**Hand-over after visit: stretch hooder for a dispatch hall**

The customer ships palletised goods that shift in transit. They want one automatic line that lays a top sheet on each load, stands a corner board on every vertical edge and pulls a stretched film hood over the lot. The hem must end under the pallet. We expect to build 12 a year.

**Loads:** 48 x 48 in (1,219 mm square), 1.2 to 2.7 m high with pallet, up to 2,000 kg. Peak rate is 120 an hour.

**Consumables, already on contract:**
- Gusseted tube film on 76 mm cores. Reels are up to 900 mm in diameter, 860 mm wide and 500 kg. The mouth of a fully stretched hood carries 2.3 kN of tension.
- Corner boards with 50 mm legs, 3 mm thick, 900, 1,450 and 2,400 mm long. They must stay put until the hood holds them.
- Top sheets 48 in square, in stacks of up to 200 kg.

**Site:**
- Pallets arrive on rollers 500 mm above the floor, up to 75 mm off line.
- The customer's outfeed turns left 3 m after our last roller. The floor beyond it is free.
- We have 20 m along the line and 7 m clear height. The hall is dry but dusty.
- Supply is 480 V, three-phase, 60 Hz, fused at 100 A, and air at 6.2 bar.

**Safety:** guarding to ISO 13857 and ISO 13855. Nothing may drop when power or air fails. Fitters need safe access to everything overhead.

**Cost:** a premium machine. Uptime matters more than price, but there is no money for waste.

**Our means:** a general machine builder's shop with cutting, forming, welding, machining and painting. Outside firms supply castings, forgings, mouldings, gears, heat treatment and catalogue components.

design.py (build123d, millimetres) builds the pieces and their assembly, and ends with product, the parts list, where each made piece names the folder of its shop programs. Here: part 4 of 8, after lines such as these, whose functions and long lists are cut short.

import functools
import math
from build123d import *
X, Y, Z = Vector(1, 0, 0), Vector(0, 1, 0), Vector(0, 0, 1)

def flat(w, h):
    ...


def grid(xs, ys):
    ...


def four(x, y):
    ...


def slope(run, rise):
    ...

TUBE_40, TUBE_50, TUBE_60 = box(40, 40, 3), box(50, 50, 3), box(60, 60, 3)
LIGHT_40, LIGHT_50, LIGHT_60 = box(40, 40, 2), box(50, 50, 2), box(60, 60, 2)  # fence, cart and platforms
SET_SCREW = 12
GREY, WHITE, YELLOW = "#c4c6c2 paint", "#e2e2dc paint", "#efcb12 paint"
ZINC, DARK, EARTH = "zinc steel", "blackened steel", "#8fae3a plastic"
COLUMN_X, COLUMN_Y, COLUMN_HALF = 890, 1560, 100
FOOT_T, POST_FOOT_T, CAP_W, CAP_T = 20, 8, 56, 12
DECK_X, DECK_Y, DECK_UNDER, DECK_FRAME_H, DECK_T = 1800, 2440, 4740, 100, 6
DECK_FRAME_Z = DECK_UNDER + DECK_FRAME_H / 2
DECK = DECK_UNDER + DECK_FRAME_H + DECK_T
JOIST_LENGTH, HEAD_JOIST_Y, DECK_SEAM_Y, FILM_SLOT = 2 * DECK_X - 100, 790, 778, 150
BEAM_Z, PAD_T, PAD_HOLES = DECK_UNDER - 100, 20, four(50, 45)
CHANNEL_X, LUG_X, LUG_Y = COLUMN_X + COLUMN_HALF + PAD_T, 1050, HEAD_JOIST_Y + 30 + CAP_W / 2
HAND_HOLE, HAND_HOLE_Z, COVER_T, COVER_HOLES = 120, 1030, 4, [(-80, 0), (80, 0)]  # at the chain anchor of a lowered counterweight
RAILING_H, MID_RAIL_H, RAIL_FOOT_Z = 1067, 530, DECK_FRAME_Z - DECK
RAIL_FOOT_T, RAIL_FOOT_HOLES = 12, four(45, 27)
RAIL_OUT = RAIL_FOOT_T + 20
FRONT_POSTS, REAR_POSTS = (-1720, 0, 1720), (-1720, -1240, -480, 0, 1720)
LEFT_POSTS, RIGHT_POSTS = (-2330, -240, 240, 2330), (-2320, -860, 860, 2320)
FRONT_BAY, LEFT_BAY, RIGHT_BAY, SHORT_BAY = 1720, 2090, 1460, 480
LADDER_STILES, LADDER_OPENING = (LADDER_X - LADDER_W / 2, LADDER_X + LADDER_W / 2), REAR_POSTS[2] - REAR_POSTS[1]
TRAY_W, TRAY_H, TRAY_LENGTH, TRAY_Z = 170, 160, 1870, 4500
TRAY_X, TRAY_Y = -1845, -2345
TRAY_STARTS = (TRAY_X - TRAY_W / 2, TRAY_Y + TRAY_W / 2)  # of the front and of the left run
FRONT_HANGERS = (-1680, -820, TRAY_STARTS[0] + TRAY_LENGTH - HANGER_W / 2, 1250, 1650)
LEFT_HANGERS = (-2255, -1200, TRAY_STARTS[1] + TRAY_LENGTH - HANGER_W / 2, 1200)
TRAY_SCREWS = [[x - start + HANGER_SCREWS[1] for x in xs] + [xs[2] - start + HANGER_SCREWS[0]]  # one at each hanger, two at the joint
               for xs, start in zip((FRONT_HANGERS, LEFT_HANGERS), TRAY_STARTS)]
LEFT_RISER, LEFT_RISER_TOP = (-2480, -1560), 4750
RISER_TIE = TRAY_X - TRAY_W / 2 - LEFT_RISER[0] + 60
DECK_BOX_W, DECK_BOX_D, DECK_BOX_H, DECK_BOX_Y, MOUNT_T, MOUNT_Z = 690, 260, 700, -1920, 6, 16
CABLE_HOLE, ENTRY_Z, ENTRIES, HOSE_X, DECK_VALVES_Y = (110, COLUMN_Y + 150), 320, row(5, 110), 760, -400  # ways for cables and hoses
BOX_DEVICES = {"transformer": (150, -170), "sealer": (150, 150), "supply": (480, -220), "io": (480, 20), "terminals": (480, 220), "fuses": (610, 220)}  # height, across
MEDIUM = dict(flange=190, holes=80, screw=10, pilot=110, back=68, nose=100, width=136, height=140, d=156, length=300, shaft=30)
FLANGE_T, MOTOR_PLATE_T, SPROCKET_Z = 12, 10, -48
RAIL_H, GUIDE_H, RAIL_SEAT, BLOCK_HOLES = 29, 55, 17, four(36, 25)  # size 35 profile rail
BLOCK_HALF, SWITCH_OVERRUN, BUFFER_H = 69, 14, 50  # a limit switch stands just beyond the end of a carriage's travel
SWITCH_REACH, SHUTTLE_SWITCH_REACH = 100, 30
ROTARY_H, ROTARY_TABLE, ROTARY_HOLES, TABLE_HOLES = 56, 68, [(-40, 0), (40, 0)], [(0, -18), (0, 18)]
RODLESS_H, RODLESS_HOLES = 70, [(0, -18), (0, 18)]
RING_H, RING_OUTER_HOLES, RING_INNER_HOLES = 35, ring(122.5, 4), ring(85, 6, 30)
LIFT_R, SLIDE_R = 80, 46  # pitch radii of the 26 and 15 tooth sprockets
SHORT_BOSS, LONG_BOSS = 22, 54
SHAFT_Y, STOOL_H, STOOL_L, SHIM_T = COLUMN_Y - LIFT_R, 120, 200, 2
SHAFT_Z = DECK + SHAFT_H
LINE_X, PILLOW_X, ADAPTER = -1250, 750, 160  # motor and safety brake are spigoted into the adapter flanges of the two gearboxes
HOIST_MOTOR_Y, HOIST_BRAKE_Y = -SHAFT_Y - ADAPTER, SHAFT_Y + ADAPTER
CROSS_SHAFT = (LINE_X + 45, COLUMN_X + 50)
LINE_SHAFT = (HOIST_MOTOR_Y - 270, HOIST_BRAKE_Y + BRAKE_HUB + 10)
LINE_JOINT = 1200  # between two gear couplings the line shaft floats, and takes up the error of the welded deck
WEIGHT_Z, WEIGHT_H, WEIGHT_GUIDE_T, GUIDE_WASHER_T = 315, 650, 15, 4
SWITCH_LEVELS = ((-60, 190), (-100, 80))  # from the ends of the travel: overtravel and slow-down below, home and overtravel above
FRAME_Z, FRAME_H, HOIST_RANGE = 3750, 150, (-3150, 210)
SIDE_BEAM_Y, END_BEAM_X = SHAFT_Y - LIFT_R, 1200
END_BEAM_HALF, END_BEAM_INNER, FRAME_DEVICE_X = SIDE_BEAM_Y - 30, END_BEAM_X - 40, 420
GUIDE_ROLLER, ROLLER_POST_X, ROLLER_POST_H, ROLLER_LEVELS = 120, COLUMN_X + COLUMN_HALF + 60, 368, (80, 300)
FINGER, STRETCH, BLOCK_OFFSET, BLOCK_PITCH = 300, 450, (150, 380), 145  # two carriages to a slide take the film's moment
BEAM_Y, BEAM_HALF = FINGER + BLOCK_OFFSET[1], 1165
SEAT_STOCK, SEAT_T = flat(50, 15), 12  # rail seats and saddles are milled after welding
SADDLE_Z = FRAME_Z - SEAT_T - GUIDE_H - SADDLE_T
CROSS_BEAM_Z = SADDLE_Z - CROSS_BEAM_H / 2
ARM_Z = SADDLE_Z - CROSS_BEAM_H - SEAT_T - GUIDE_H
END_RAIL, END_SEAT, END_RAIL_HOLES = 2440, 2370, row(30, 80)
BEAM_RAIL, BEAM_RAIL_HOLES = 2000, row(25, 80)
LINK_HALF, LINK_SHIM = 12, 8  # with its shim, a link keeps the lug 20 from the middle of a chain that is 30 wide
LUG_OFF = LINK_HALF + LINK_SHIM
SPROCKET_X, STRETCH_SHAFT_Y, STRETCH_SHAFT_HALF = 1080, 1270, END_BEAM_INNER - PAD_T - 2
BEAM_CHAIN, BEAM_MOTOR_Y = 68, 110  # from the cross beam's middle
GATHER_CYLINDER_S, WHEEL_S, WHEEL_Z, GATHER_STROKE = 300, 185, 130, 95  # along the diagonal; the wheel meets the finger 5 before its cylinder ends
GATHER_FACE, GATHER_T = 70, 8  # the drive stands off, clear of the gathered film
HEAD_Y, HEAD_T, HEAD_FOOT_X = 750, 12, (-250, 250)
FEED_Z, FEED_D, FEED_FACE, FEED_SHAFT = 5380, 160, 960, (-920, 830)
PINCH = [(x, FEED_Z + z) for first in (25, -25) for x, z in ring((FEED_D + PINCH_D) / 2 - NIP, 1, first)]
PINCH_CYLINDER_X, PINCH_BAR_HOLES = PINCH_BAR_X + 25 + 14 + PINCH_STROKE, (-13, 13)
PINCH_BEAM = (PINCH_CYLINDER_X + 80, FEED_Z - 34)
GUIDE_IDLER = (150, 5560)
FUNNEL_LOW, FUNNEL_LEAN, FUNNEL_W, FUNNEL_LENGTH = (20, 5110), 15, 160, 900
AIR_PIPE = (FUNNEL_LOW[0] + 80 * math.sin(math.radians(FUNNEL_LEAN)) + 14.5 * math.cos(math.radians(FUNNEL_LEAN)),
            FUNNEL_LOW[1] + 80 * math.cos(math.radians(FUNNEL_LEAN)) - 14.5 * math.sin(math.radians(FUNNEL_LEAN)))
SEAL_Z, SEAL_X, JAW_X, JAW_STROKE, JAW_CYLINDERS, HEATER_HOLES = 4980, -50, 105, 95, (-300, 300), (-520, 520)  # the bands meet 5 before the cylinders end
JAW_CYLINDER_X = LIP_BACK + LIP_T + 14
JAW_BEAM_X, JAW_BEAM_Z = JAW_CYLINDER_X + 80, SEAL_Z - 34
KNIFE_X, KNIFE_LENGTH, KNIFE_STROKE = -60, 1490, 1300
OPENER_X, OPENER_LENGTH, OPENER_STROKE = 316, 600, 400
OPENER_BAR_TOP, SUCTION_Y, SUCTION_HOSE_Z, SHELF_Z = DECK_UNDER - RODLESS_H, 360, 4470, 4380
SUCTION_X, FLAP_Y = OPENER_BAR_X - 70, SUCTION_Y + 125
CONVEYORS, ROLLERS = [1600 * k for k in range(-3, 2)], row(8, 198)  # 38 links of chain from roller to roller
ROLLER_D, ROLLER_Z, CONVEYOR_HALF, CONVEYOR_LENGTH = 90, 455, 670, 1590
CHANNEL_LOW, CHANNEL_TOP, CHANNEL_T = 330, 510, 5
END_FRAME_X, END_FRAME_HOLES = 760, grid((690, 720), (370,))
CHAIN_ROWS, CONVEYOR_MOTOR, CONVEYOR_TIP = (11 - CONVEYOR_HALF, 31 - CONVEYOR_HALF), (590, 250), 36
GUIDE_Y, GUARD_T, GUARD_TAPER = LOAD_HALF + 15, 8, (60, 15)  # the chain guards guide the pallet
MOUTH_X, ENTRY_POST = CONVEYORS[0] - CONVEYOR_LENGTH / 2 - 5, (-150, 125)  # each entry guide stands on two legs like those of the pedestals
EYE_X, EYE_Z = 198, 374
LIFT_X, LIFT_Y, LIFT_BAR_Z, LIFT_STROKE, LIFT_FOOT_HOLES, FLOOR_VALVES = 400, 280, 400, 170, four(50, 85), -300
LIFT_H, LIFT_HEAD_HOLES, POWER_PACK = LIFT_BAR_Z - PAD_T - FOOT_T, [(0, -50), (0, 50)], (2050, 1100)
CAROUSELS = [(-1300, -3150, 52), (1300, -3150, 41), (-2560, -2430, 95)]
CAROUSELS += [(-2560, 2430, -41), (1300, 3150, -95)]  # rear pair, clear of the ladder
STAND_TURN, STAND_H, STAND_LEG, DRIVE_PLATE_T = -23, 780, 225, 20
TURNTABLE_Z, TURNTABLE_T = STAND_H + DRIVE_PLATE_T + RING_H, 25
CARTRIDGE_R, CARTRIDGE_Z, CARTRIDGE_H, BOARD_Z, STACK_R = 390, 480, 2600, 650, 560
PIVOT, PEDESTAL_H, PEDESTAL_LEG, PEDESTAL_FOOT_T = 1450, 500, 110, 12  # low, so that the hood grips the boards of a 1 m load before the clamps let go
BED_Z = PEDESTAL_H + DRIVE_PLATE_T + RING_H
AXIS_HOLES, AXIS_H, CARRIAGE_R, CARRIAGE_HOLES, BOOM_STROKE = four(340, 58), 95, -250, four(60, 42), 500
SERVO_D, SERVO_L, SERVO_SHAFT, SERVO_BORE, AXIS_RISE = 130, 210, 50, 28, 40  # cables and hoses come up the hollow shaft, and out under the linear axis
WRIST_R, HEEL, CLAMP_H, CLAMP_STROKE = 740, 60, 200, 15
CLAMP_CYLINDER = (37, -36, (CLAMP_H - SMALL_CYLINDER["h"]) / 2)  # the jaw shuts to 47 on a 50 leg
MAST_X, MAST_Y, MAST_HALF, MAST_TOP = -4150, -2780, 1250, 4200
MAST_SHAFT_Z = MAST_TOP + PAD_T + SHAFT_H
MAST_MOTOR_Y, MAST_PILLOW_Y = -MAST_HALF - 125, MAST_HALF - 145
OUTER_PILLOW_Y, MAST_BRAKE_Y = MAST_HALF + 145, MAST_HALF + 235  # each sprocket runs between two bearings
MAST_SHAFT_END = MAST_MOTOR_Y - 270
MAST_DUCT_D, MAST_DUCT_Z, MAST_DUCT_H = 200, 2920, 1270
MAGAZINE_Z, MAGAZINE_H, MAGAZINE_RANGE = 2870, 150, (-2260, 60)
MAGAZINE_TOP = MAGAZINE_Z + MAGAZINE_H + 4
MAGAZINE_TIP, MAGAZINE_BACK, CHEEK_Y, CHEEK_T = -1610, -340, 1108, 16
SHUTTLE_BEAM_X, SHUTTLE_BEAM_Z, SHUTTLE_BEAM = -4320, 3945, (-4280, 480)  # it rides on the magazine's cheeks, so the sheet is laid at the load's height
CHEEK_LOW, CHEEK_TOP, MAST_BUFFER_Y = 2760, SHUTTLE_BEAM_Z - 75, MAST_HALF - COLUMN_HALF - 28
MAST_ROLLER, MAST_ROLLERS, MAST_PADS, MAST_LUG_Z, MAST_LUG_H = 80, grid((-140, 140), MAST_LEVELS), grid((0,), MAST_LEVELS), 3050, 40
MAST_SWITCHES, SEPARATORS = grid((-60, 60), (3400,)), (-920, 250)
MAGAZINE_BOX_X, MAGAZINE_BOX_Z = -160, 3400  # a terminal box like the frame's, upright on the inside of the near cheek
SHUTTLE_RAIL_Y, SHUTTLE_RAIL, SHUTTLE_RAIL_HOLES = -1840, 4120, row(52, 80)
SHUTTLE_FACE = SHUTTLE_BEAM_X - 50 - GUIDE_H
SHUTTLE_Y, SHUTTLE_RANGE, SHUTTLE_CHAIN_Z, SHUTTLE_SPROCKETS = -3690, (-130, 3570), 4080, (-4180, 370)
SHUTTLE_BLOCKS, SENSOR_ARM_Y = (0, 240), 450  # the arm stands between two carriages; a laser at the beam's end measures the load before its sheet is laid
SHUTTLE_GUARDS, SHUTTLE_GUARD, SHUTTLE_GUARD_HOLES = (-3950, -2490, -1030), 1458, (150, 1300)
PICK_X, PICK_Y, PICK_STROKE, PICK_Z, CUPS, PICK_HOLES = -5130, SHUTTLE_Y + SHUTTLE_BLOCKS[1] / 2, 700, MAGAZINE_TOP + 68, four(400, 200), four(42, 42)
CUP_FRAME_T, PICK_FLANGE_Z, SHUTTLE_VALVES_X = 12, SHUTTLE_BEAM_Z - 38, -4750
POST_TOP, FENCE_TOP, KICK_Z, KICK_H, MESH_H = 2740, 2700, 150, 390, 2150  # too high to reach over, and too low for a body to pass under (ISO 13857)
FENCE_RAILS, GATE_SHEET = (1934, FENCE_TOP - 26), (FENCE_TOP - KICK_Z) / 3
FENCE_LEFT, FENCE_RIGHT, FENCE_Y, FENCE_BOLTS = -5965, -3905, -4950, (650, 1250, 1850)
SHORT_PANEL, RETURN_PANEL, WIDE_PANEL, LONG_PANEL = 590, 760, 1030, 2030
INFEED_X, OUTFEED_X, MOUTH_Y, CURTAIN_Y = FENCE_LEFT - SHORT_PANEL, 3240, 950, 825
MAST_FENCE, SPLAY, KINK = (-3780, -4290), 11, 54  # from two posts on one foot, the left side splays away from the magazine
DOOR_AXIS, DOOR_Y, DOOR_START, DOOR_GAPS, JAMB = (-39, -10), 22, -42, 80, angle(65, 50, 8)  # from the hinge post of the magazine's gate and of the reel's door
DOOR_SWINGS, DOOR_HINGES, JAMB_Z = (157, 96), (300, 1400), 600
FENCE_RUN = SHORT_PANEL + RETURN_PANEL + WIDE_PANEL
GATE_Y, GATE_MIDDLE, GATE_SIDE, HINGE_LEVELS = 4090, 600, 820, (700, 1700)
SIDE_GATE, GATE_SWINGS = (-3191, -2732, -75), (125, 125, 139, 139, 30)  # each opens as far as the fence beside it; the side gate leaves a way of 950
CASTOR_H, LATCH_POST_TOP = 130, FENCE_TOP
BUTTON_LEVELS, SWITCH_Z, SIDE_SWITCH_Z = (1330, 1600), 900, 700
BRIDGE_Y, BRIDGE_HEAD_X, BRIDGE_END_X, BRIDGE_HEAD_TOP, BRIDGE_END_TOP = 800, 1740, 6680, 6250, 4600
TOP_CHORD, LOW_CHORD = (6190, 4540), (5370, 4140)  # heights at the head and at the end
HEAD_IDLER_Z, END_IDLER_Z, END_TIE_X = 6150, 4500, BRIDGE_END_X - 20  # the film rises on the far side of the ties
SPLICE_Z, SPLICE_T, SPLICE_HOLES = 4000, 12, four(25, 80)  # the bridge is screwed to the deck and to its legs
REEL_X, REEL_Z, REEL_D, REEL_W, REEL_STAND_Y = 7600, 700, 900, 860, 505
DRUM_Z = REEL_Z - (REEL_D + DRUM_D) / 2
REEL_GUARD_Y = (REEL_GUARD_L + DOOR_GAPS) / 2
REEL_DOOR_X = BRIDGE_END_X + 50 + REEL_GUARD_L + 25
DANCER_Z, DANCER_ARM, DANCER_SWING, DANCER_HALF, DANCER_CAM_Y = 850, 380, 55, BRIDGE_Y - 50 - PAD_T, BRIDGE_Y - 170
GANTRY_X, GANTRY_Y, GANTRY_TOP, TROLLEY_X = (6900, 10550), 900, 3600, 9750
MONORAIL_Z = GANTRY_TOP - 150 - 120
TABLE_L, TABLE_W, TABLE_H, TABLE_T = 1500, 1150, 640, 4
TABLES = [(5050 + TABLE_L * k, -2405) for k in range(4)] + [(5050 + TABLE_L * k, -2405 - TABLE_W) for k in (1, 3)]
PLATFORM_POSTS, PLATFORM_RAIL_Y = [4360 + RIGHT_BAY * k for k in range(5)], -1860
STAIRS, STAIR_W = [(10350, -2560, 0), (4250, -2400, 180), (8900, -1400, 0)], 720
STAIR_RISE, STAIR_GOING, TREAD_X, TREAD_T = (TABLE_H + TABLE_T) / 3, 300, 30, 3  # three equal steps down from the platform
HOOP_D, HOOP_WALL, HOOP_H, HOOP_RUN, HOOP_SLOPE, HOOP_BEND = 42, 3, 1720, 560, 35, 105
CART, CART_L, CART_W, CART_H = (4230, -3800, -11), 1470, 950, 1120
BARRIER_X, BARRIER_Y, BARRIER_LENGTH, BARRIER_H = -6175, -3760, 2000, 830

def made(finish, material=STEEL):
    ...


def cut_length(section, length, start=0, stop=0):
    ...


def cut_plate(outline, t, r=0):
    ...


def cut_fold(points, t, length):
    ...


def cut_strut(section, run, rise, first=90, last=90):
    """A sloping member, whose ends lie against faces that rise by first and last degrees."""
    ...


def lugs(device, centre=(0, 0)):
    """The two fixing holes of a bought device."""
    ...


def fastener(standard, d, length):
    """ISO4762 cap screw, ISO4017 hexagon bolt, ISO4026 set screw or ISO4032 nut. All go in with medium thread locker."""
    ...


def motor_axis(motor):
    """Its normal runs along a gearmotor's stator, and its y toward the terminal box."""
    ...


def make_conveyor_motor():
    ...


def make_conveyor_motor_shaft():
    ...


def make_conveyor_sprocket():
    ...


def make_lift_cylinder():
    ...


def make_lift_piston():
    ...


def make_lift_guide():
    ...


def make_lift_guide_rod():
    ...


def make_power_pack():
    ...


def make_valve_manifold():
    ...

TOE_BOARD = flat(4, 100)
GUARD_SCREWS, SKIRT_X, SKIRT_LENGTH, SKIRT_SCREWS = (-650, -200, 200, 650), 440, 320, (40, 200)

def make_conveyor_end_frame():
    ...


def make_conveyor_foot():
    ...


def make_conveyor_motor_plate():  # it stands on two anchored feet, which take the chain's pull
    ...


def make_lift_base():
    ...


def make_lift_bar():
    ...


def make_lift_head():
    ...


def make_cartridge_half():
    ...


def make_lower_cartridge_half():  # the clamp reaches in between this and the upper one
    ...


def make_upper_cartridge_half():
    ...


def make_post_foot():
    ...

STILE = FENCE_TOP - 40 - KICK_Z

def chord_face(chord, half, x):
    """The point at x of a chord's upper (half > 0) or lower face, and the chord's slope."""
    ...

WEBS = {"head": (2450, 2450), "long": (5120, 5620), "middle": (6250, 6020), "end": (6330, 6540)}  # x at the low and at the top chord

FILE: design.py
@made(YELLOW)
def make_platform_cross_rail():
    return cut_length(TUBE_40, TABLE_W - 100)


@made(YELLOW)
def make_platform_toe_board():
    return cut_length(TOE_BOARD, RIGHT_BAY - 40)


HOOP_DROP = HOOP_RUN * math.tan(math.radians(HOOP_SLOPE))


@made(YELLOW)
def make_stair_hoop():
    with BuildPart() as p:
        with BuildLine(Plane.XZ):
            FilletPolyline((0, 0), (0, HOOP_H), (HOOP_RUN, HOOP_H - HOOP_DROP), (HOOP_RUN, 0), radius=HOOP_BEND)
        with BuildSketch():
            Circle(HOOP_D / 2)
            Circle(HOOP_D / 2 - HOOP_WALL, mode=Mode.SUBTRACT)
        sweep()
    return p.part


@made(YELLOW)
def make_stair_knee_rail():
    run = HOOP_RUN - HOOP_D
    return cut_strut(flat(12, 40), run, -run * math.tan(math.radians(HOOP_SLOPE)))


@made(YELLOW)
def make_stair_stringer():
    return cut_plate([(-20, 420), (HOOP_RUN + 20, 60), (HOOP_RUN + 20, 240), (-20, 600)], 6)


@made(GREY)
def make_stair_tread():
    return cut_fold([(0, -35), (0, 0), (220, 0), (220, -35)], TREAD_T, STAIR_W - HOOP_D - 12)


@made(WHITE)
def make_cart_post():
    return cut_length(LIGHT_50, CART_H - CASTOR_H - CAP_T)


@made(WHITE)
def make_cart_long_rail():
    return cut_length(LIGHT_50, CART_L - 50)


@made(WHITE)
def make_cart_short_rail():
    return cut_length(LIGHT_50, CART_W - 50)


# ================================================================ placing, joining and order of assembly

COPIES, JOINS, ORDER, MOUNTED, BENCH = [], [], [], [], {}
CORNERS = {"rear right": (1, 1), "rear left": (-1, 1), "front right": (1, -1), "front left": (-1, -1)}
UP, DOWN = (0, 0, 150), (0, 0, -80)


def at(x, y, z, along=X, up=Z):
    return Location(Plane((x, y, z), along, up))


def upright(x, y, z, face=Y):
    return at(x, y, z, Z, face)


def spun(x, y, degrees):
    return Pos(x, y) * Rot(0, 0, degrees)


def rising(start, run, rise, heading=X):
    """The place of a sloping member."""
    along = (heading * run + Z * rise).normalized()
    return at(*start, along, along.cross(Z.cross(heading)))


def reflect(place, sx, sy, t=None):
    """The mirror image of a place. The piece is symmetric across its y, or is a plate of thickness t, which is turned over."""
    plane = Plane(place)
    origin, along, up = (Vector(sx * v.X, sy * v.Y, v.Z) for v in (plane.origin, plane.x_dir, plane.z_dir))
    return at(*(origin + up * t), along, -up) if t is not None and sx * sy < 0 else at(*origin, along, up)


def corners(*places, t=None):
    return [reflect(place, *signs, t) for signs in CORNERS.values() for place in places]


def both_x(*places, t=None):
    return [reflect(place, sx, 1, t) for sx in (1, -1) for place in places]


def both_y(*places, t=None):
    return [reflect(place, 1, sy, t) for sy in (1, -1) for place in places]


def each(frames, *places):
    return [frame * place for frame in frames for place in places]


def over(places, points, z):
    """Screws that point down the z of each place, with their heads on its height z."""
    return each(places, *[Pos(*point, z) for point in points])


def under(places, points, z):
    return each(places, *[at(*point, z, X, -Z) for point in points])


def named(word, keys=CORNERS):
    return [f"{key} {word}" for key in keys]


def counted(word, count):
    return [f"{word} {k + 1}" for k in range(count)]


@functools.cache
def bounds(make):
    size = make().bounding_box(optimal=False)
    return tuple(size.min), tuple(size.max)


def reach(make, place):
    """The ball round a copy: its middle and its radius."""
    low, high = (Vector(*corner) for corner in bounds(make))
    return tuple((place * Pos((low + high) / 2)).position), (high - low).length / 2


def touching(a, b):
    """Whether the boxes of two copies meet, seen in the frame of each."""
    if math.dist(a["ball"][0], b["ball"][0]) > a["ball"][1] + b["ball"][1] + 1:
        return False
    for one, other in ((a, b), (b, a)):
        (low, high), (own_low, own_high) = bounds(one["make"]), bounds(other["make"])
        move = other["place"].inverse() * one["place"]
        points = [tuple((move * Pos(x, y, z)).position) for x, y in grid((low[0], high[0]), (low[1], high[1])) for z in (low[2], high[2])]
        if any(min(v) > hi + 0.35 or max(v) < lo - 0.35 for v, lo, hi in zip(zip(*points), own_low, own_high)):
            return False
    return True

def fit(make, places, way=UP, body="ground", anchored=False, aside=None, singly=False, then=None, **joins):
    """Puts in copies of a piece, as the next step of the assembly.
    way: where they come from, a tuple in the machine's frame or a Vector in the piece's own; "unit": with the bought unit's part before; "wound": in place.
    body: one name, or one for each equal share of the places. aside: the group that they are built up in.
    singly: one at a time. then: a second leg of their way, further out.
    weld=[pieces], glue=[...], rests=[...]: joined to the copies of these that they touch."""
    part, bodies, new = make(), [body] if isinstance(body, str) else body, []
    number = sum(c["make"] is make for c in COPIES)
    for k, place in enumerate(places):
        copy = {"name": f"{make.name}-{number + k + 1}", "make": make, "place": place, "body": bodies[k * len(bodies) // len(places)], "ball": reach(make, place)}
        for how, others in joins.items():
            JOINS.extend([copy["name"], c["name"], how] for c in COPIES if c["make"] in others and c["body"] == copy["body"] and touching(copy, c))
        new.append(copy)
    if way == "unit":
        hosts = [c for c in COPIES if c["call"] == COPIES[-1]["call"]]
        for k, copy in enumerate(new):
            copy["step"] = hosts[k * len(hosts) // len(new)]["step"]
    else:
        steps = {}
        for k, copy in enumerate(new):
            move = way if isinstance(way, (tuple, str)) else tuple(round(v, 2) + 0 for v in (copy["place"] * Pos(way)).position - copy["place"].position)
            group = aside if aside is None or isinstance(aside, str) else aside[k * len(aside) // len(new)]
            if singly or (move, group) not in steps:
                length = 0 if move == "wound" else math.hypot(*move)
                steps[move, group] = {"put": [], **({"from": [round(v / length, 4) for v in move], "travel": round(length)} if length else {"in_place": move})}
                if then:
                    steps[move, group] = {"put": [], "path": [list(move), list(then)]}
                (BENCH.setdefault(group, []) if group else ORDER).append(steps[move, group])
            copy["step"] = steps[move, group]
    for copy in new:
        copy["call"] = len(COPIES)
        copy["step"]["put"].append(copy["name"])
    COPIES.extend(new)
    MOUNTED.extend(c["name"] for c in new if anchored)
    return [place * part for place in places]


def bring(groups, way, aside=None):
    """Puts in what was built aside."""
    length = math.hypot(*way)
    ORDER.extend({"group": group, "steps": BENCH.pop(group)} for group in groups)
    (BENCH[aside] if aside else ORDER).append({"put": [f"@{group}" for group in groups], "from": [v / length for v in way], "travel": length})
    return []


def screws(d, length, places, body="ground", standard="ISO4762", travel=4, **more):
    return fit(fastener(standard, d, length), places, Z * (length + travel), body, **more)


def bolts(d, length, places, body="ground", **more):
    return screws(d, length, places, body, "ISO4017", **more)


def set_screws(hubs, bore, z, body, **more):
    return screws(8, SET_SCREW, each(hubs, at(0, bore / 2 + SET_SCREW, z, X, Y)), body, "ISO4026", **more)


def motor_screws(motors, motor, length, body="ground", **more):
    return screws(motor["screw"], length, over(motors, four(motor["holes"], motor["holes"]), FLANGE_T), body, **more)


def device_screws(places, device, body="ground", **more):
    return screws(6, 10, over(places, lugs(device), 4), body, **more)


def keys(shafts, make):
    make()
    seats = next(f for f in make.features if f["is"] == "key seats")
    return over(shafts, [(x, 0) for x in seats["at"]], seats["floor"])


def hub(x, y, z, axis):
    """On a level shaft, with the keyway up."""
    return at(x, y, z, Z, axis)


def copy_on(body, make, k=0):
    return [c["name"] for c in COPIES if c["body"] == body and c["make"] is make][k]


def spot(place, *point):
    return (place * Pos(*point)).position


def xyz(vector):
    return [round(v, 4) + 0 for v in vector]


def joint(kind, moves, on, place, axis, limits=None, name=None, **more):
    """A joint through the origin of a place. axis: a tuple in the machine's frame or a Vector in the place's own."""
    axis = axis if isinstance(axis, tuple) else spot(place, axis) - place.position
    return {"name": name or moves, "type": kind, "on": on, "moves": moves, "at": xyz(place.position), "axis": xyz(axis), **({"range": list(limits)} if limits else {}), **more}


def drive(name, case, output, rated, peak, speed, k=0, **more):
    return {"joint": name, "by": [f"{case.name}-{k + 1}", f"{output.name}-{k + 1}"], "rated": rated, "peak": peak, "speed": speed, **more}


def chained(follows, leads, ratio):
    return {"follows": follows, "drive": leads, "cable": True, "ratio": round(ratio, 4)}


def chain(*legs):
    """A roller chain ANSI 60, from legs of (body, point, direction)."""
    return {"d": 12, "finish": DARK, "through": [[body, xyz(point), xyz(way)] for body, point, way in legs]}


def cable(d, *legs, finish="#8d9094 plastic"):
    """legs: points, and the name of a body before those that it carries. A point without a height lies on the floor. Corners are rounded."""
    body, points, through = "ground", [], []
    for leg in legs:
        if isinstance(leg, str):
            body = leg
        else:
            points.append((body, Vector(*leg, d / 2 + 1) if isinstance(leg, tuple) and len(leg) == 2 else Vector(leg)))
    for k, ((one, a), (other, b)) in enumerate(zip(points, points[1:])):
        way, cut = (b - a).normalized(), min(5 * d, 0.49 * (b - a).length)
        through += [[one, xyz(a + way * cut * (k > 0)), xyz(way)], [other, xyz(b - way * cut * (k < len(points) - 2)), xyz(way)]]
    return {"d": d, "finish": finish, "through": through}


def hose(*legs, d=8):
    return cable(d, *legs, finish="#3a6fc0 plastic")


def gland(place, motor, side=1):
    """The way into the side of a gearmotor's terminal box."""
    stator, along = place * motor_axis(motor).location, motor["nose"] + motor["length"] / 3
    return [spot(stator, side * (0.3 * motor["d"] + off), 0.56 * motor["d"], along) for off in (100, 0)]


def level(point, z):
    return Vector(point.X, point.Y, z)


def wrap(body, wheel, centre, radius, run, side):
    """Half a turn round the teeth of a wheel, met along the run on that side of its centre."""
    turns = [(math.cos(k * math.pi / 4), math.sin(k * math.pi / 4)) for k in range(5)]
    return [(wheel if k == 2 else body, centre + (side * c + run * s) * (radius + 10), run * c - side * s) for k, (c, s) in enumerate(turns)]


def bays(frames, posts, width):
    """The start of each bay of that width, at the inside of its first post."""
    return [frame * Pos(a + 20, 0) for frame, xs in zip(frames, posts) for a, b in zip(xs, xs[1:]) if b - a == width]


def fence(x, y, *legs):
    """Panels end to end, anticlockwise round the cell; legs: a heading and the widths along it. Gives (width, place) of each, and the last place."""
    panels, place = [], Pos(x, y)
    for heading, *widths in legs:
        for width in widths:
            panels.append((width, spun(place.position.X, place.position.Y, heading)))
            place = panels[-1][1] * Pos(width, 0)
    return panels, place


def rail_screws(rails, holes, carriages, body, outward=320, aside="stretch frame"):
    """All screws of a rail; its carriages are run outward for those that they cover."""
    covered = [x for x in holes if any(abs(abs(x) - middle) < BLOCK_HALF + 8 for middle in carriages)]
    blocks = [c for c in COPIES if c["call"] == COPIES[-1]["call"]]
    fitted = screws(8, 25, over(rails, [(x, 0) for x in holes if x not in covered], RAIL_SEAT), body, aside=aside)
    fitted += screws(8, 25, over(rails, [(x, 0) for x in covered], RAIL_SEAT), body, aside=aside)
    along = spot(rails[0], 1) - rails[0].position
    COPIES[-1]["step"]["aside"] = {c["name"]: xyz(along * outward * math.copysign(1, along.dot(c["place"].position))) for c in blocks}
    return fitted


if __name__ == "__main__":
    # Tower
    column_places = corners(upright(COLUMN_X, COLUMN_Y, FOOT_T))
    beam_pads = corners(at(COLUMN_X + COLUMN_HALF, COLUMN_Y, BEAM_Z, Y, X))
    deck_lugs = corners(Pos(LUG_X, LUG_Y, DECK_UNDER))
    duct_y = -COLUMN_Y - COLUMN_HALF - 80
    sides = [at(0, -DECK_Y, DECK), at(0, DECK_Y, DECK, -X), at(-DECK_X, 0, DECK, -Y), at(DECK_X, 0, DECK, Y)]  # outward is -y
    side_posts = [FRONT_POSTS, sorted(-x for x in REAR_POSTS), LEFT_POSTS, RIGHT_POSTS]
    rail_posts = [side * Pos(x, 0) for side, xs in zip(sides, side_posts) for x in xs]
    rail_feet = each(rail_posts + [sides[1] * Pos(-x, 0) for x in LADDER_STILES], at(0, 0, RAIL_FOOT_Z, X, -Y))
    rail_levels = (Pos(0, -RAIL_OUT, RAILING_H - 26), Pos(0, -RAIL_OUT, MID_RAIL_H))
    toe_level = Pos(0, -RAIL_OUT, 60)
    *front_bays, bridge_bay = bays(sides, side_posts, FRONT_BAY)
    ladder_gate = [Pos(REAR_POSTS[2], DECK_Y + RAIL_FOOT_T - 30, DECK + RAILING_H - 560)]
    trays = each([at(TRAY_STARTS[0], TRAY_Y, TRAY_Z), at(TRAY_X, TRAY_STARTS[1], TRAY_Z, Y)], Pos(), Pos(TRAY_LENGTH, 0))
    tray_screws = [tray * Pos(x, 0) for tray, run in zip(trays[::2], TRAY_SCREWS) for x in run]
    hangers = [at(x, TRAY_Y, TRAY_Z) for x in FRONT_HANGERS] + [at(TRAY_X, y, TRAY_Z, Y) for y in LEFT_HANGERS]
    box_pads = [upright(COLUMN_X, -COLUMN_Y - COLUMN_HALF, 3450, -Y), upright(*LEFT_RISER, 330), upright(2400, -2450, 3570, -Y)]
    wall_boxes = each(box_pads, Pos(0, 0, 10))
    deck_box = upright(0, DECK_BOX_Y + DECK_BOX_D / 2, DECK, -Y)
    devices = {name: [deck_box * Pos(*place, MOUNT_Z)] for name, place in BOX_DEVICES.items()}
    deck_box_lid = Pos(0, DECK_BOX_Y, DECK + DECK_BOX_H - MOUNT_T)
    lamp = [deck_box_lid * Pos(140, 0, MOUNT_T)]
    switch_brackets = [at(-COLUMN_X + COLUMN_HALF - 36, COLUMN_HALF - COLUMN_Y + 6, FRAME_Z + FRAME_H / 2 + z, X, -Y)
                       for z in [limit + off for limit, offs in zip(HOIST_RANGE, SWITCH_LEVELS) for off in offs]]
    height_bracket = at(-DECK_X + 50, 0, DECK_FRAME_Z - 36)
    column_covers = corners(upright(COLUMN_X, COLUMN_Y + COLUMN_HALF, HAND_HOLE_Z)) + each([Pos(MAST_X, MAST_Y)], *both_y(upright(0, MAST_HALF + COLUMN_HALF, HAND_HOLE_Z)))

    # Hoist
    weight_bodies = named("weight") + ["far mast weight", "near mast weight"]
    weights = corners(Pos(COLUMN_X, COLUMN_Y, WEIGHT_Z)) + [Pos(MAST_X, MAST_Y + y, WEIGHT_Z) for y in (MAST_HALF, -MAST_HALF)]
    shaft_bodies = ["rear shaft", "front shaft"]
    shaft_ys = (SHAFT_Y, -SHAFT_Y)
    cross_shafts = [at(CROSS_SHAFT[0], y, SHAFT_Z) for y in shaft_ys]
    pillows = [hub(way * PILLOW_X, y, SHAFT_Z, -way * X) for y in shaft_ys for way in (1, -1)]
    deck_stools, stool_tube = corners(at(PILLOW_X, SHAFT_Y, DECK + STOOL_H - PAD_T, Y)), Pos(-STOOL_L / 2, 0, (PAD_T - STOOL_H) / 2)
    lift_sprockets = [hub(way * (COLUMN_X + 6), y, SHAFT_Z, -way * X) for y in shaft_ys for way in (1, -1)]
    gearboxes = [Pos(LINE_X, y, SHAFT_Z) for y in shaft_ys]
    bevel_inputs, bevel_outputs = [hub(LINE_X, y, SHAFT_Z, way * Y) for y, way in zip(shaft_ys, (-1, 1))], [hub(LINE_X, y, SHAFT_Z, X) for y in shaft_ys]
    hoist_motor, hoist_brake = [hub(LINE_X, HOIST_MOTOR_Y, SHAFT_Z, -Y)], [hub(LINE_X, HOIST_BRAKE_Y, SHAFT_Z, Y)]
    line_shafts = [at(LINE_X, y, SHAFT_Z, Y) for y in (LINE_SHAFT[0], 1 - LINE_JOINT, LINE_JOINT + 1)]
    line_couplings = [hub(LINE_X, way * LINE_JOINT, SHAFT_Z, -way * Y) for way in (1, -1)]
    sprocket_guards = corners(Pos(COLUMN_X, SHAFT_Y, DECK))
    hoist_stops = corners(at(ROLLER_POST_X, SIDE_BEAM_Y, BEAM_Z - 100, X, -Z))
    buffers = corners(Pos(350, SIDE_BEAM_Y, FRAME_Z + HOIST_RANGE[0] - 50))

    # Stretch frame
    frame_z = FRAME_Z + FRAME_H / 2
    roller_post = upright(ROLLER_POST_X, SIDE_BEAM_Y, FRAME_Z + FRAME_H)
    frame_rollers = corners(*[at(ROLLER_POST_X, SIDE_BEAM_Y + 30, FRAME_Z + FRAME_H + z, Z, Y) for z in ROLLER_LEVELS],
                            *[at(ROLLER_POST_X - 30, SIDE_BEAM_Y, FRAME_Z + FRAME_H + z + 40, Z, -X) for z in ROLLER_LEVELS])
    anchor_z = FRAME_Z + FRAME_H + LONG_BOSS
    end_rails = [at(way * END_BEAM_X, 0, FRAME_Z - SEAT_T, Y, -Z) for way in (1, -1)]
    stretch_shaft = [at(-STRETCH_SHAFT_HALF, -STRETCH_SHAFT_Y, frame_z)]
    stretch_motor = [hub(0, -STRETCH_SHAFT_Y, frame_z, X)]
    stretch_sprockets = [hub(way * (SPROCKET_X + 6), -STRETCH_SHAFT_Y, frame_z, -way * X) for way in (1, -1)]
    stretch_bearings = [hub(way * (END_BEAM_INNER - PAD_T), -STRETCH_SHAFT_Y, frame_z, -way * X) for way in (1, -1)]
    frame_bosses = [hub(way * (END_BEAM_INNER - PAD_T), STRETCH_SHAFT_Y, frame_z, -way * X) for way in (1, -1)]
    frame_valves, frame_box = ([Pos(FRAME_DEVICE_X, y, FRAME_Z + FRAME_H)] for y in (SIDE_BEAM_Y, -SIDE_BEAM_Y))
    beam_bodies = ["rear beam", "front beam"]
    beams = [spun(0, BEAM_Y, 0), spun(0, -BEAM_Y, 180)]  # outward is +y
    saddle_lugs = corners(at(SPROCKET_X - LUG_OFF, BEAM_Y, SADDLE_Z, -Y, -X), t=10)
    saddle_links = [reflect(at(SPROCKET_X + LINK_HALF, BEAM_Y, frame_z + sy * SLIDE_R, Y, -X), sx, sy) for sx, sy in CORNERS.values()]
    beam_rails = each(beams, at(0, 0, ARM_Z + GUIDE_H, X, -Z))
    end_carriages, beam_carriages = ((y - BLOCK_PITCH, y) for y in (BEAM_Y, FINGER + BLOCK_OFFSET[0]))

    def rail_ends(rails, length, off=0, high=26):
        """The places of the buffers, which look along the rail."""
        return each(rails, *[at(way * (length / 2 + 1 + BUFFER_H), off, high, Z, -way * X) for way in (1, -1)])

    def limits(first, last):
        """Just beyond both ends of the stretch, of something that reaches from first to last."""
        return first - SWITCH_OVERRUN, last + STRETCH + SWITCH_OVERRUN

    end_buffers, beam_buffers = rail_ends(end_rails, END_RAIL), rail_ends(beam_rails, BEAM_RAIL, -12)  # clear of the gather cylinders
    end_blocks = each(end_rails[:1], *[at(x, 55, -70, Z, Y) for x in limits(end_carriages[0] - BLOCK_HALF, end_carriages[1] + BLOCK_HALF)])  # they see the carriages
    beam_blocks = each(beams, *[at(x, BEAM_CHAIN + LUG_OFF + 5 - SWITCH_REACH, SADDLE_Z + 15, Y) for x in limits(beam_carriages[1] - 20, beam_carriages[1] + 20)])  # they see a finger's lug
    end_switches, beam_switches = (over(blocks, [(SWITCH_REACH, 0)], 15) for blocks in (end_blocks, beam_blocks))
    beam_motors = each(beams, at(SPROCKET_X, BEAM_MOTOR_Y, CROSS_BEAM_Z, -X, Y))
    beam_sprockets = each(beam_motors, Pos(0, 0, SPROCKET_Z))
    beam_bosses = each(beams, hub(-SPROCKET_X, 40, CROSS_BEAM_Z, Y))
    finger = Pos(FINGER, FINGER, ARM_Z)
    fingers = corners(finger)
    finger_blocks = corners(*[at(FINGER + BLOCK_OFFSET[0] - back, BEAM_Y, ARM_Z + GUIDE_H, X, -Z) for back in (0, BLOCK_PITCH)])
    finger_lugs = corners(at(FINGER + BLOCK_OFFSET[0], BEAM_Y + BEAM_CHAIN + LUG_OFF, ARM_Z, -X, Y), t=10)
    finger_links = [reflect(at(FINGER + BLOCK_OFFSET[0], BEAM_Y + BEAM_CHAIN - LINK_HALF, CROSS_BEAM_Z + sx * SLIDE_R, X, Y), sx, sy) for sx, sy in CORNERS.values()]
    gather = finger * Rot(0, 0, 45)
    gather_cylinders = corners(gather * at(GATHER_CYLINDER_S, 0, 0, -X))
    gather_brackets = corners(gather * upright(0, 0, 2))
    gather_motors = corners(gather * hub(WHEEL_S, GATHER_FACE, WHEEL_Z, Y))
    gather_wheels = each(gather_motors, Pos(0, 0, -GATHER_FACE - 36))

    # Film head and opener
    feed_shaft = [at(0, FEED_SHAFT[0], FEED_Z, Y)]
    feed_motor = [hub(0, -HEAD_Y - HEAD_T, FEED_Z, -Y)]
    feed_bearing = [at(0, HEAD_Y + HEAD_T + PAD_T, FEED_Z, -X, Y)]
    guide_idler, pinch_rollers = [hub(GUIDE_IDLER[0], 0, GUIDE_IDLER[1], Y)], [hub(x, 0, z, Y) for x, z in PINCH]
    pinch_cylinders = [at(PINCH_CYLINDER_X, y, PINCH_BEAM[1] + 10, -X) for y in JAW_CYLINDERS]
    air_pipes = both_x(at(AIR_PIPE[0], 20 - HEAD_Y, AIR_PIPE[1], Y))
    funnel = at(FUNNEL_LOW[0], 0, FUNNEL_LOW[1], Y, X) * Rot(FUNNEL_LEAN, 0, 0) * Pos(0, FUNNEL_W / 2)
    jaw_cylinders = [at(JAW_CYLINDER_X, y, JAW_BEAM_Z + 10, -X) for y in JAW_CYLINDERS]
    seal_bands = [at(SEAL_X + 40, 0, SEAL_Z, Y, X), at(JAW_X, 0, SEAL_Z, Y, -X)]
    knife_cylinder = [at(KNIFE_X, 0, SEAL_Z + 25, Y)]
    knife = [Pos(KNIFE_X, -KNIFE_STROKE / 2, SEAL_Z + 25 + RODLESS_H)]
    opener_bodies = ["right opener", "left opener"]
    opener_cylinders = both_x(*[at(OPENER_X, y, DECK_UNDER, X, -Z) for y in (HEAD_JOIST_Y, -HEAD_JOIST_Y)])
    opener_carriages = each(opener_cylinders, Pos(OPENER_STROKE / 2, 0))
    box_bodies = opener_bodies * 2
    flap_actuators = corners(at(SUCTION_X, FLAP_Y, SHELF_Z, Y, -Z))
    flap_arms = corners(Pos(SUCTION_X, FLAP_Y, SHELF_Z - ROTARY_TABLE - 6))
    deck_valves = [Pos(x, DECK_VALVES_Y, DECK) for x in (HOSE_X, -HOSE_X)]
    blower = [Pos(-800, 400, DECK + PAD_T)]

    # Conveyors and load lift
    conveyors = [Pos(x, 0) for x in CONVEYORS]
    roller_bodies, sprocket_bodies = counted("roller", len(CONVEYORS) * len(ROLLERS)), counted("conveyor", len(CONVEYORS))
    conveyor_motors = each(conveyors, at(CONVEYOR_MOTOR[0], CHAIN_ROWS[1] - 6 - SPROCKET_Z, CONVEYOR_MOTOR[1], -X, Y))
    conveyor_sprockets = each(conveyor_motors, Pos(0, 0, SPROCKET_Z))
    rollers = each(conveyors, *[hub(x, 0, ROLLER_Z, Y) for x in ROLLERS])
    frame_screw_places = [at(way * x, CONVEYOR_HALF + CHANNEL_T, z, X, Y) for way in (-1, 1) for x, z in END_FRAME_HOLES]
    skirts = each(conveyors, Pos(SKIRT_X, -CONVEYOR_HALF, CHANNEL_LOW - 2))
    chain_guards = each(conveyors, *[Rot(0, 0, turn) * Pos(-CONVEYOR_LENGTH / 2, -CONVEYOR_HALF, CHANNEL_TOP) for turn in (0, 180)])
    entry_posts = both_y(Pos(MOUTH_X + ENTRY_POST[0], GUIDE_Y + ENTRY_POST[1]))
    eye_brackets = each(conveyors, at(EYE_X, CONVEYOR_HALF, EYE_Z, -Y))
    lift_cylinder, lift_guides = [Pos(0, 0, FOOT_T)], corners(Pos(LIFT_X, LIFT_Y, FOOT_T))
    lift_valves, power_pack = [Pos(0, FLOOR_VALVES, FOOT_T)], Pos(*POWER_PACK)

    # Carousels and placing arms
    carousel_bodies = counted("carousel", len(CAROUSELS))
    stands = [spun(x, y, STAND_TURN + 180 * (y > 0)) for x, y, _ in CAROUSELS]
    stars = [spun(*carousel) for carousel in CAROUSELS]
    spokes = each(stars, *[Rot(0, 0, 120 * k) for k in range(3)])
    stacks = each(spokes, Pos(STACK_R, 0, BOARD_Z))
    cartridge_walls = [make_cartridge_half, make_lower_cartridge_half, make_upper_cartridge_half]
    pedestals = corners(Pos(PIVOT, PIVOT))
    parked = slope(CAROUSELS[-1][0] - PIVOT, CAROUSELS[-1][1] - PIVOT)
    arms = [spun(sx * PIVOT, sy * PIVOT, sy * (90 + sx * (parked - 90))) for sx, sy in CORNERS.values()]
    stand_groups = counted("stand", len(stands) + len(pedestals))
    turning_bodies = carousel_bodies + named("arm")
    rings = each(stands, Pos(0, 0, STAND_H + DRIVE_PLATE_T)) + [at(sx * PIVOT, sy * PIVOT, PEDESTAL_H + DRIVE_PLATE_T, X * sy) for sx, sy in CORNERS.values()]
    turntables = each(stars, Pos(0, 0, TURNTABLE_Z)) + each(arms, Pos(0, 0, BED_Z))
    servos = each(rings, at(0, 0, -DRIVE_PLATE_T, X, -Z))
    servo_shafts = each(turntables, at(0, 0, -RING_H - DRIVE_PLATE_T, X, -Z))
    axes = each(arms, Pos(0, 0, BED_Z + TURNTABLE_T + AXIS_RISE))
    boom_plates = each(axes, Pos(CARRIAGE_R, 0, AXIS_H))
    wrist_seats = each(axes, Pos(WRIST_R - 5, 0, AXIS_H + 70))
    wrists = each(wrist_seats, Pos(0, 0, 10))
    clamps = each(wrists, Pos(HEEL, 0, ROTARY_TABLE + 10) * Rot(0, 0, -45))
    clamp_cylinders = each(clamps, Pos(*CLAMP_CYLINDER))

    # Top sheet dispenser
    mast = [Pos(MAST_X, MAST_Y)]
    mast_x = MAST_X + LIFT_R
    mast_shafts = [at(mast_x, MAST_Y + way * MAST_SHAFT_END, MAST_SHAFT_Z, way * Y) for way in (1, -1)]
    mast_pillows = [hub(mast_x, MAST_Y + y, MAST_SHAFT_Z, way * Y) for y, way in ((MAST_PILLOW_Y, -1), (-MAST_PILLOW_Y, 1), (OUTER_PILLOW_Y, 1))]
    mast_stools = [Pos(mast_x, pillow.position.Y, MAST_TOP + STOOL_H) for pillow in mast_pillows]
    mast_brake = [at(mast_x, MAST_Y + MAST_BRAKE_Y, MAST_SHAFT_Z, -X, Y)]
    mast_brake_hub = [hub(mast_x, MAST_Y + MAST_BRAKE_Y, MAST_SHAFT_Z, Y)]
    mast_duct, duct_cover = (each(mast, at(45, -MAST_HALF - COLUMN_HALF - y, MAST_DUCT_Z + MAST_DUCT_H, -Z, way * Y)) for y, way in ((0, -1), (MAST_DUCT_D, 1)))
    mast_sprockets = [hub(mast_x, MAST_Y + way * (MAST_HALF + 6), MAST_SHAFT_Z, -way * Y) for way in (1, -1)]
    mast_coupling = [hub(mast_x, MAST_Y, MAST_SHAFT_Z, Y)]
    mast_motor, mast_hub = [at(mast_x, MAST_Y + MAST_MOTOR_Y, MAST_SHAFT_Z, X, -Y)], [hub(mast_x, MAST_Y + MAST_MOTOR_Y, MAST_SHAFT_Z, -Y)]
    magazine_z = MAGAZINE_Z + MAGAZINE_H / 2
    low_buffers = each(mast, *both_y(Pos(-30, MAST_BUFFER_Y, CHEEK_LOW + MAGAZINE_RANGE[0] - 50)))
    top_buffers = each(mast, *both_y(at(-30, MAST_BUFFER_Y, CHEEK_TOP + MAGAZINE_RANGE[1] + 50, X, -Z)))
    slide_pads = each(mast, *both_y(*[hub(x, CHEEK_Y + CHEEK_T, z, Y) for x, z in MAST_PADS]))
    mast_rollers = each(mast, *both_y(*[hub(x, CHEEK_Y + CHEEK_T, z, Y) for x, z in MAST_ROLLERS]))
    separators = each(mast, *[at(MAGAZINE_TIP, y, MAGAZINE_TOP, X, -Y) for y in SEPARATORS])
    shuttle_rail = [at(SHUTTLE_BEAM_X - 50, SHUTTLE_RAIL_Y, SHUTTLE_BEAM_Z, Y, -X)]
    shuttle_buffers = rail_ends(shuttle_rail, SHUTTLE_RAIL, 0, CAP_W / 2)
    shuttle_blocks = [at(SHUTTLE_BEAM_X - 50, SHUTTLE_Y + limit + block + way * (BLOCK_HALF + 5), SHUTTLE_BEAM_Z - 55, -X, -Z) for limit, block, way in zip(SHUTTLE_RANGE, SHUTTLE_BLOCKS, (-1, 1))]
    sensor_block = [at(SHUTTLE_BEAM_X - 50 - RISER_TIE, SENSOR_ARM_Y, SHUTTLE_BEAM_Z, -X)]
    infeed_sensor = over(sensor_block, [(SHUTTLE_SWITCH_REACH, 0)], 15)
    shuttle_switches = over(shuttle_blocks, [(SHUTTLE_SWITCH_REACH, 0)], 15)
    mast_switches = [hub(MAST_X + x, MAST_Y - CHEEK_Y, z, Y) for x, z in MAST_SWITCHES]
    magazine_box = each(mast, upright(MAGAZINE_BOX_X, -CHEEK_Y, MAGAZINE_BOX_Z))
    mast_flags = [at(MAST_X + x, MAST_Y - MAST_HALF + COLUMN_HALF, z + limit + math.copysign(35, limit), X, Y) for (x, z), limit in zip(MAST_SWITCHES, MAGAZINE_RANGE)]
    shuttle_valves = [at(SHUTTLE_VALVES_X, PICK_Y - 50, SHUTTLE_BEAM_Z, X, -Y)]
    shuttle_plate = [at(SHUTTLE_FACE - 12, SHUTTLE_Y, SHUTTLE_BEAM_Z, Y, X)]
    shuttle_motor = [at(SHUTTLE_BEAM_X - 135, SHUTTLE_SPROCKETS[0], SHUTTLE_CHAIN_Z, Y, -X)]
    shuttle_sprocket = each(shuttle_motor, Pos(0, 0, SPROCKET_Z) * Rot(0, 0, 180))
    shuttle_boss = [hub(SHUTTLE_BEAM_X - 65, SHUTTLE_SPROCKETS[1], SHUTTLE_CHAIN_Z, -X)]
    shuttle_guard = [at(SHUTTLE_BEAM_X, y, SHUTTLE_BEAM_Z + 75, Y) for y in SHUTTLE_GUARDS]
    drive_guard = [Pos(SHUTTLE_BEAM_X - 120, SHUTTLE_BEAM[0] - 10, SHUTTLE_BEAM_Z - 77)]
    pick_cylinder = [Pos(PICK_X, PICK_Y, PICK_FLANGE_Z)]
    cup_frame = [Pos(PICK_X, PICK_Y, PICK_Z)]

    # Guards. A panel runs along +x from the middle of its first post, with its outside toward -y
    gate_bodies = named("gate") + ["side gate"]
    latch_side, hinge_side = spun(-GATE_MIDDLE / 2, 0, 135), spun(GATE_MIDDLE / 2, 0, 45)
    hinge = spot(hinge_side, GATE_SIDE + 25, -3)
    gate = spun(WIDE_PANEL / 2 + hinge.X, GATE_Y, 180)

    def gates(*places, t=None):
        return corners(*each([gate], *places), t=t) + each([spun(*SIDE_GATE)], *[reflect(place, -1, 1, t) for place in places])

    hinge_post = spot(gate, hinge.X, hinge.Y + 39)
    latch_posts = corners(gate * latch_side * upright(GATE_SIDE + 65, -20, POST_FOOT_T))
    latch_face = [post * Pos(-POST_FOOT_T, 0, 40) for post in latch_posts]
    switches = each(latch_face, Pos(SWITCH_Z, 0)) + each(latch_face[3:], Pos(SIDE_SWITCH_Z, 0))
    curtains = [at(x, sy * CURTAIN_Y, 0, sy * X) for x in (OUTFEED_X, INFEED_X) for sy in (1, -1)]
    inward = (WIDE_PANEL, RETURN_PANEL, SHORT_PANEL)
    kink = spun(FENCE_LEFT, FENCE_Y + SHORT_PANEL + KINK / 2, SPLAY / 2)
    kink_posts = [Pos(FENCE_LEFT, FENCE_Y + SHORT_PANEL), kink * spun(0, KINK / 2, SPLAY / 2)]
    splay_end = spot(kink_posts[1], 0, FENCE_RUN + WIDE_PANEL)
    runs = {"left": fence(splay_end.X, splay_end.Y, (SPLAY - 90, *inward[::-1], WIDE_PANEL)),
            "corner": fence(FENCE_LEFT, FENCE_Y + SHORT_PANEL, (-90, SHORT_PANEL)),
            "front": fence(FENCE_RIGHT, FENCE_Y, (90, SHORT_PANEL)),
            "mast": fence(*MAST_FENCE, (90, LONG_PANEL, SHORT_PANEL), (0, RETURN_PANEL)),
            "recess": fence(-hinge_post.X, -hinge_post.Y, (90, RETURN_PANEL), (0, WIDE_PANEL), (-90, RETURN_PANEL)),
            "front right": fence(OUTFEED_X - RETURN_PANEL, -MOUTH_Y - FENCE_RUN, (90, SHORT_PANEL), (0, RETURN_PANEL), (90, WIDE_PANEL, RETURN_PANEL)),
            "rear right": fence(OUTFEED_X, MOUTH_Y, (90, RETURN_PANEL, WIDE_PANEL), (180, RETURN_PANEL), (90, SHORT_PANEL)),
            "rear": fence(hinge_post.X, hinge_post.Y, (180, WIDE_PANEL)),
            "rear left": fence(FENCE_LEFT + FENCE_RUN + WIDE_PANEL, MOUTH_Y + FENCE_RUN, (180, WIDE_PANEL), (-90, *inward), (180, *inward, SHORT_PANEL))}
    own_posts = {"left": slice(-1), "corner": slice(0), "front": slice(1, None), "recess": slice(1, -1), "rear": slice(0)}  # the others are yellow, share a foot, or carry a gate
    black_posts = [spun(post.position.X, post.position.Y, {"mast": 90, "front": 90, "left": SPLAY}.get(name, 0)) for name, (panels, last) in runs.items()
                   for post in ([place for _, place in panels] + [last])[own_posts.get(name, slice(None))]] + gates(Pos(hinge.X, hinge.Y + 39))

    button_pads = [black_posts[0] * upright(-25, 0, BUTTON_LEVELS[0], -X), upright(OUTFEED_X + 25, -MOUTH_Y, BUTTON_LEVELS[0], X),
                   upright(GANTRY_X[0], -GANTRY_Y - 50, BUTTON_LEVELS[0], -Y), upright(0, DECK_Y + RAIL_FOOT_T, DECK + 850, -Y)]
    stations = each(latch_face, Pos(BUTTON_LEVELS[0], 0)) + each(latch_face[3:], Pos(BUTTON_LEVELS[1], 0)) + each(button_pads, Pos(0, 0, 10))
    short_panels, return_panels, wide_panels, long_panels = ([place for panels, _ in runs.values() for width, place in panels if width == size]
                                                             for size in (SHORT_PANEL, RETURN_PANEL, WIDE_PANEL, LONG_PANEL))
    panel_rails, panel_kick, mesh_z = [Pos(25, 0, z) for z in FENCE_RAILS], at(25, -18, KICK_Z, X, -Y), KICK_Z + KICK_H - 10
    corner_stiles = [upright(FENCE_RIGHT + x, FENCE_Y + SHORT_PANEL + 15, KICK_Z) for x in (45, 85)]  # they shut the step to the mast's side
    barrier = [spun(BARRIER_X, BARRIER_Y, SPLAY)]
    barrier_posts = each(barrier, Pos(), Pos(0, BARRIER_LENGTH))

    # The magazine's gate and the reel's door. Each runs along -x from the middle of its hinge post, with its outside toward -y
    door_bodies, door_spans = ["magazine gate", "reel door"], (FENCE_RIGHT - FENCE_LEFT, 2 * REEL_GUARD_Y)
    doors = [Pos(FENCE_RIGHT, FENCE_Y), spun(REEL_DOOR_X, REEL_GUARD_Y, 90)]
    door_ends = [door * Pos(DOOR_START + DOOR_GAPS - pitch, DOOR_Y) for door, pitch in zip(doors, door_spans)]
    jambs = [door * upright(25 - pitch, DOOR_Y + 20 + JAMB["wall"], JAMB_Z, X) for door, pitch in zip(doors, door_spans)]
    door_switches = each(jambs, at(SWITCH_Z - JAMB_Z, 0, 30, X, -Y))
    door_hinges = [door * Pos(*DOOR_AXIS, z) for door, levels in zip(doors, (HINGE_LEVELS, DOOR_HINGES)) for z in levels]
    door_posts = [door * Pos(x, 0) for door, pitch in zip(doors, door_spans) for x in (-pitch, 0)]
    fence_posts = each(door_posts, upright(0, 0, POST_FOOT_T, -X))
    pan_levels = (Pos(0, 0, FOOT_T), Pos(0, 0, FOOT_T + STILE / 2))

    # Film bridge, gantry, platforms
    bridge_idlers = [hub(BRIDGE_HEAD_X, 0, HEAD_IDLER_Z, Y), hub(BRIDGE_END_X, 0, END_IDLER_Z, Y)]
    head_splices = both_y(Pos(BRIDGE_HEAD_X, BRIDGE_Y, DECK + PAD_T))
    end_splices = both_y(at(BRIDGE_END_X, BRIDGE_Y, SPLICE_Z + SPLICE_T, X, -Z))
    drum = [at(REEL_X, 0, DRUM_Z, X, Y)]
    dancer = at(BRIDGE_END_X, 0, DANCER_Z, X, Y) * Rot(0, 0, DANCER_SWING)  # without film, it lies on its lower stops
    dancer_bearings = [at(BRIDGE_END_X, way * DANCER_HALF, DANCER_Z, X, -way * Y) for way in (1, -1)]
    dancer_roller = [dancer * Pos(DANCER_ARM, 0)]
    dancer_bracket = at(BRIDGE_END_X, 50 - BRIDGE_Y, DANCER_Z - 98, Y)

    def webs(name):
        (x0, z0), (x1, z1) = chord_face(LOW_CHORD, 30, WEBS[name][0])[0], chord_face(TOP_CHORD, -40, WEBS[name][1])[0]
        return both_y(rising((x0, BRIDGE_Y, z0), x1 - x0, z1 - z0))

    core_plugs = [hub(REEL_X, way * REEL_W / 2, REEL_Z, way * Y) for way in (1, -1)]
    guide_collars = [hub(REEL_X, way * (REEL_STAND_Y + 13), REEL_Z, way * Y) for way in (1, -1)]
    gantry_posts = [Pos(x, y) for x, y in grid(GANTRY_X, (-GANTRY_Y, GANTRY_Y))]
    beam_under = GANTRY_TOP - 150
    roll_hoist = Pos(TROLLEY_X, 0, MONORAIL_Z)
    tables = [Pos(*table) for table in TABLES]
    table_x, table_y = TABLE_L / 2 - 35, TABLE_W / 2 - 35
    table_top = TABLE_H + TABLE_T
    cross_rail_xs = PLATFORM_POSTS[1:3]
    stairs = [spun(*stair) for stair in STAIRS]
    cart = [spun(*CART)]
    cart_corners = four(CART_L / 2, CART_W / 2)

    assembly = Compound(children=[
        # Conveyor frames and drives
        *fit(make_conveyor_foot, each(conveyors, *both_x(Pos(END_FRAME_X, 0))), anchored=True),  # Conveyor foot
        *fit(make_conveyor_end_frame, each(conveyors, *both_x(upright(END_FRAME_X, 0, POST_FOOT_T, -X))), weld=[make_conveyor_foot]),  # Conveyor end frame
        *fit(fastener("ISO4032", 10, 0), under(each(conveyors, *each([Pos(), Rot(0, 0, 180)], *frame_screw_places)), [(0, 0)], -CHANNEL_T - 4), Z * 14, weld=[make_conveyor_end_frame]),  # Nut M10
        *fit(make_post_foot, each(conveyor_motors, at(45, -CONVEYOR_MOTOR[1], -MOTOR_PLATE_T / 2, Z, Y)), anchored=True),  # Post foot
        *fit(make_conveyor_motor_plate, each(conveyor_motors, at(0, 0, 0, -X, -Z)), (0, 0, 400), weld=[make_conveyor_end_frame, make_conveyor_foot, make_post_foot]),  # Conveyor motor plate
        *fit(make_conveyor_motor, conveyor_motors, Z * 65),  # Conveyor motor
        *fit(make_conveyor_motor_shaft, conveyor_motors, "unit", sprocket_bodies),  # Conveyor motor shaft
        *motor_screws(conveyor_motors, MEDIUM, 25, travel=220),  # Screw M10x25
        *fit(make_conveyor_sprocket, conveyor_sprockets, Z * -60, sprocket_bodies),  # Conveyor sprocket
        *set_screws(conveyor_sprockets, 30, 24, sprocket_bodies),  # Set screw M8x12

        # Load lift
        *fit(make_lift_base, [Pos()], anchored=True),  # Lift base
        *fit(make_lift_cylinder, lift_cylinder),  # Lift cylinder
        *fit(make_lift_piston, lift_cylinder, "unit", "lift"),  # Lift piston
        *fit(make_lift_guide, lift_guides),  # Lift guide
        *fit(make_lift_guide_rod, lift_guides, "unit", "lift"),  # Lift guide rod
        *screws(12, 30, over(lift_cylinder + lift_guides, LIFT_FOOT_HOLES, 14)),  # Screw M12x30
        *fit(make_power_pack, [power_pack], anchored=True),  # Power pack
        *fit(make_valve_manifold, lift_valves),  # Valve manifold
        *device_screws(lift_valves, "valves"),  # Screw M6x10
        *fit(make_lift_bar, both_x(at(LIFT_X, -550, LIFT_BAR_Z + 40, Y)), body="lift", aside="lift table"),  # Lift bar
        *fit(make_lift_head, [at(0, -150, LIFT_BAR_Z + 40, Y)], body="lift", aside="lift table"),  # Lift head
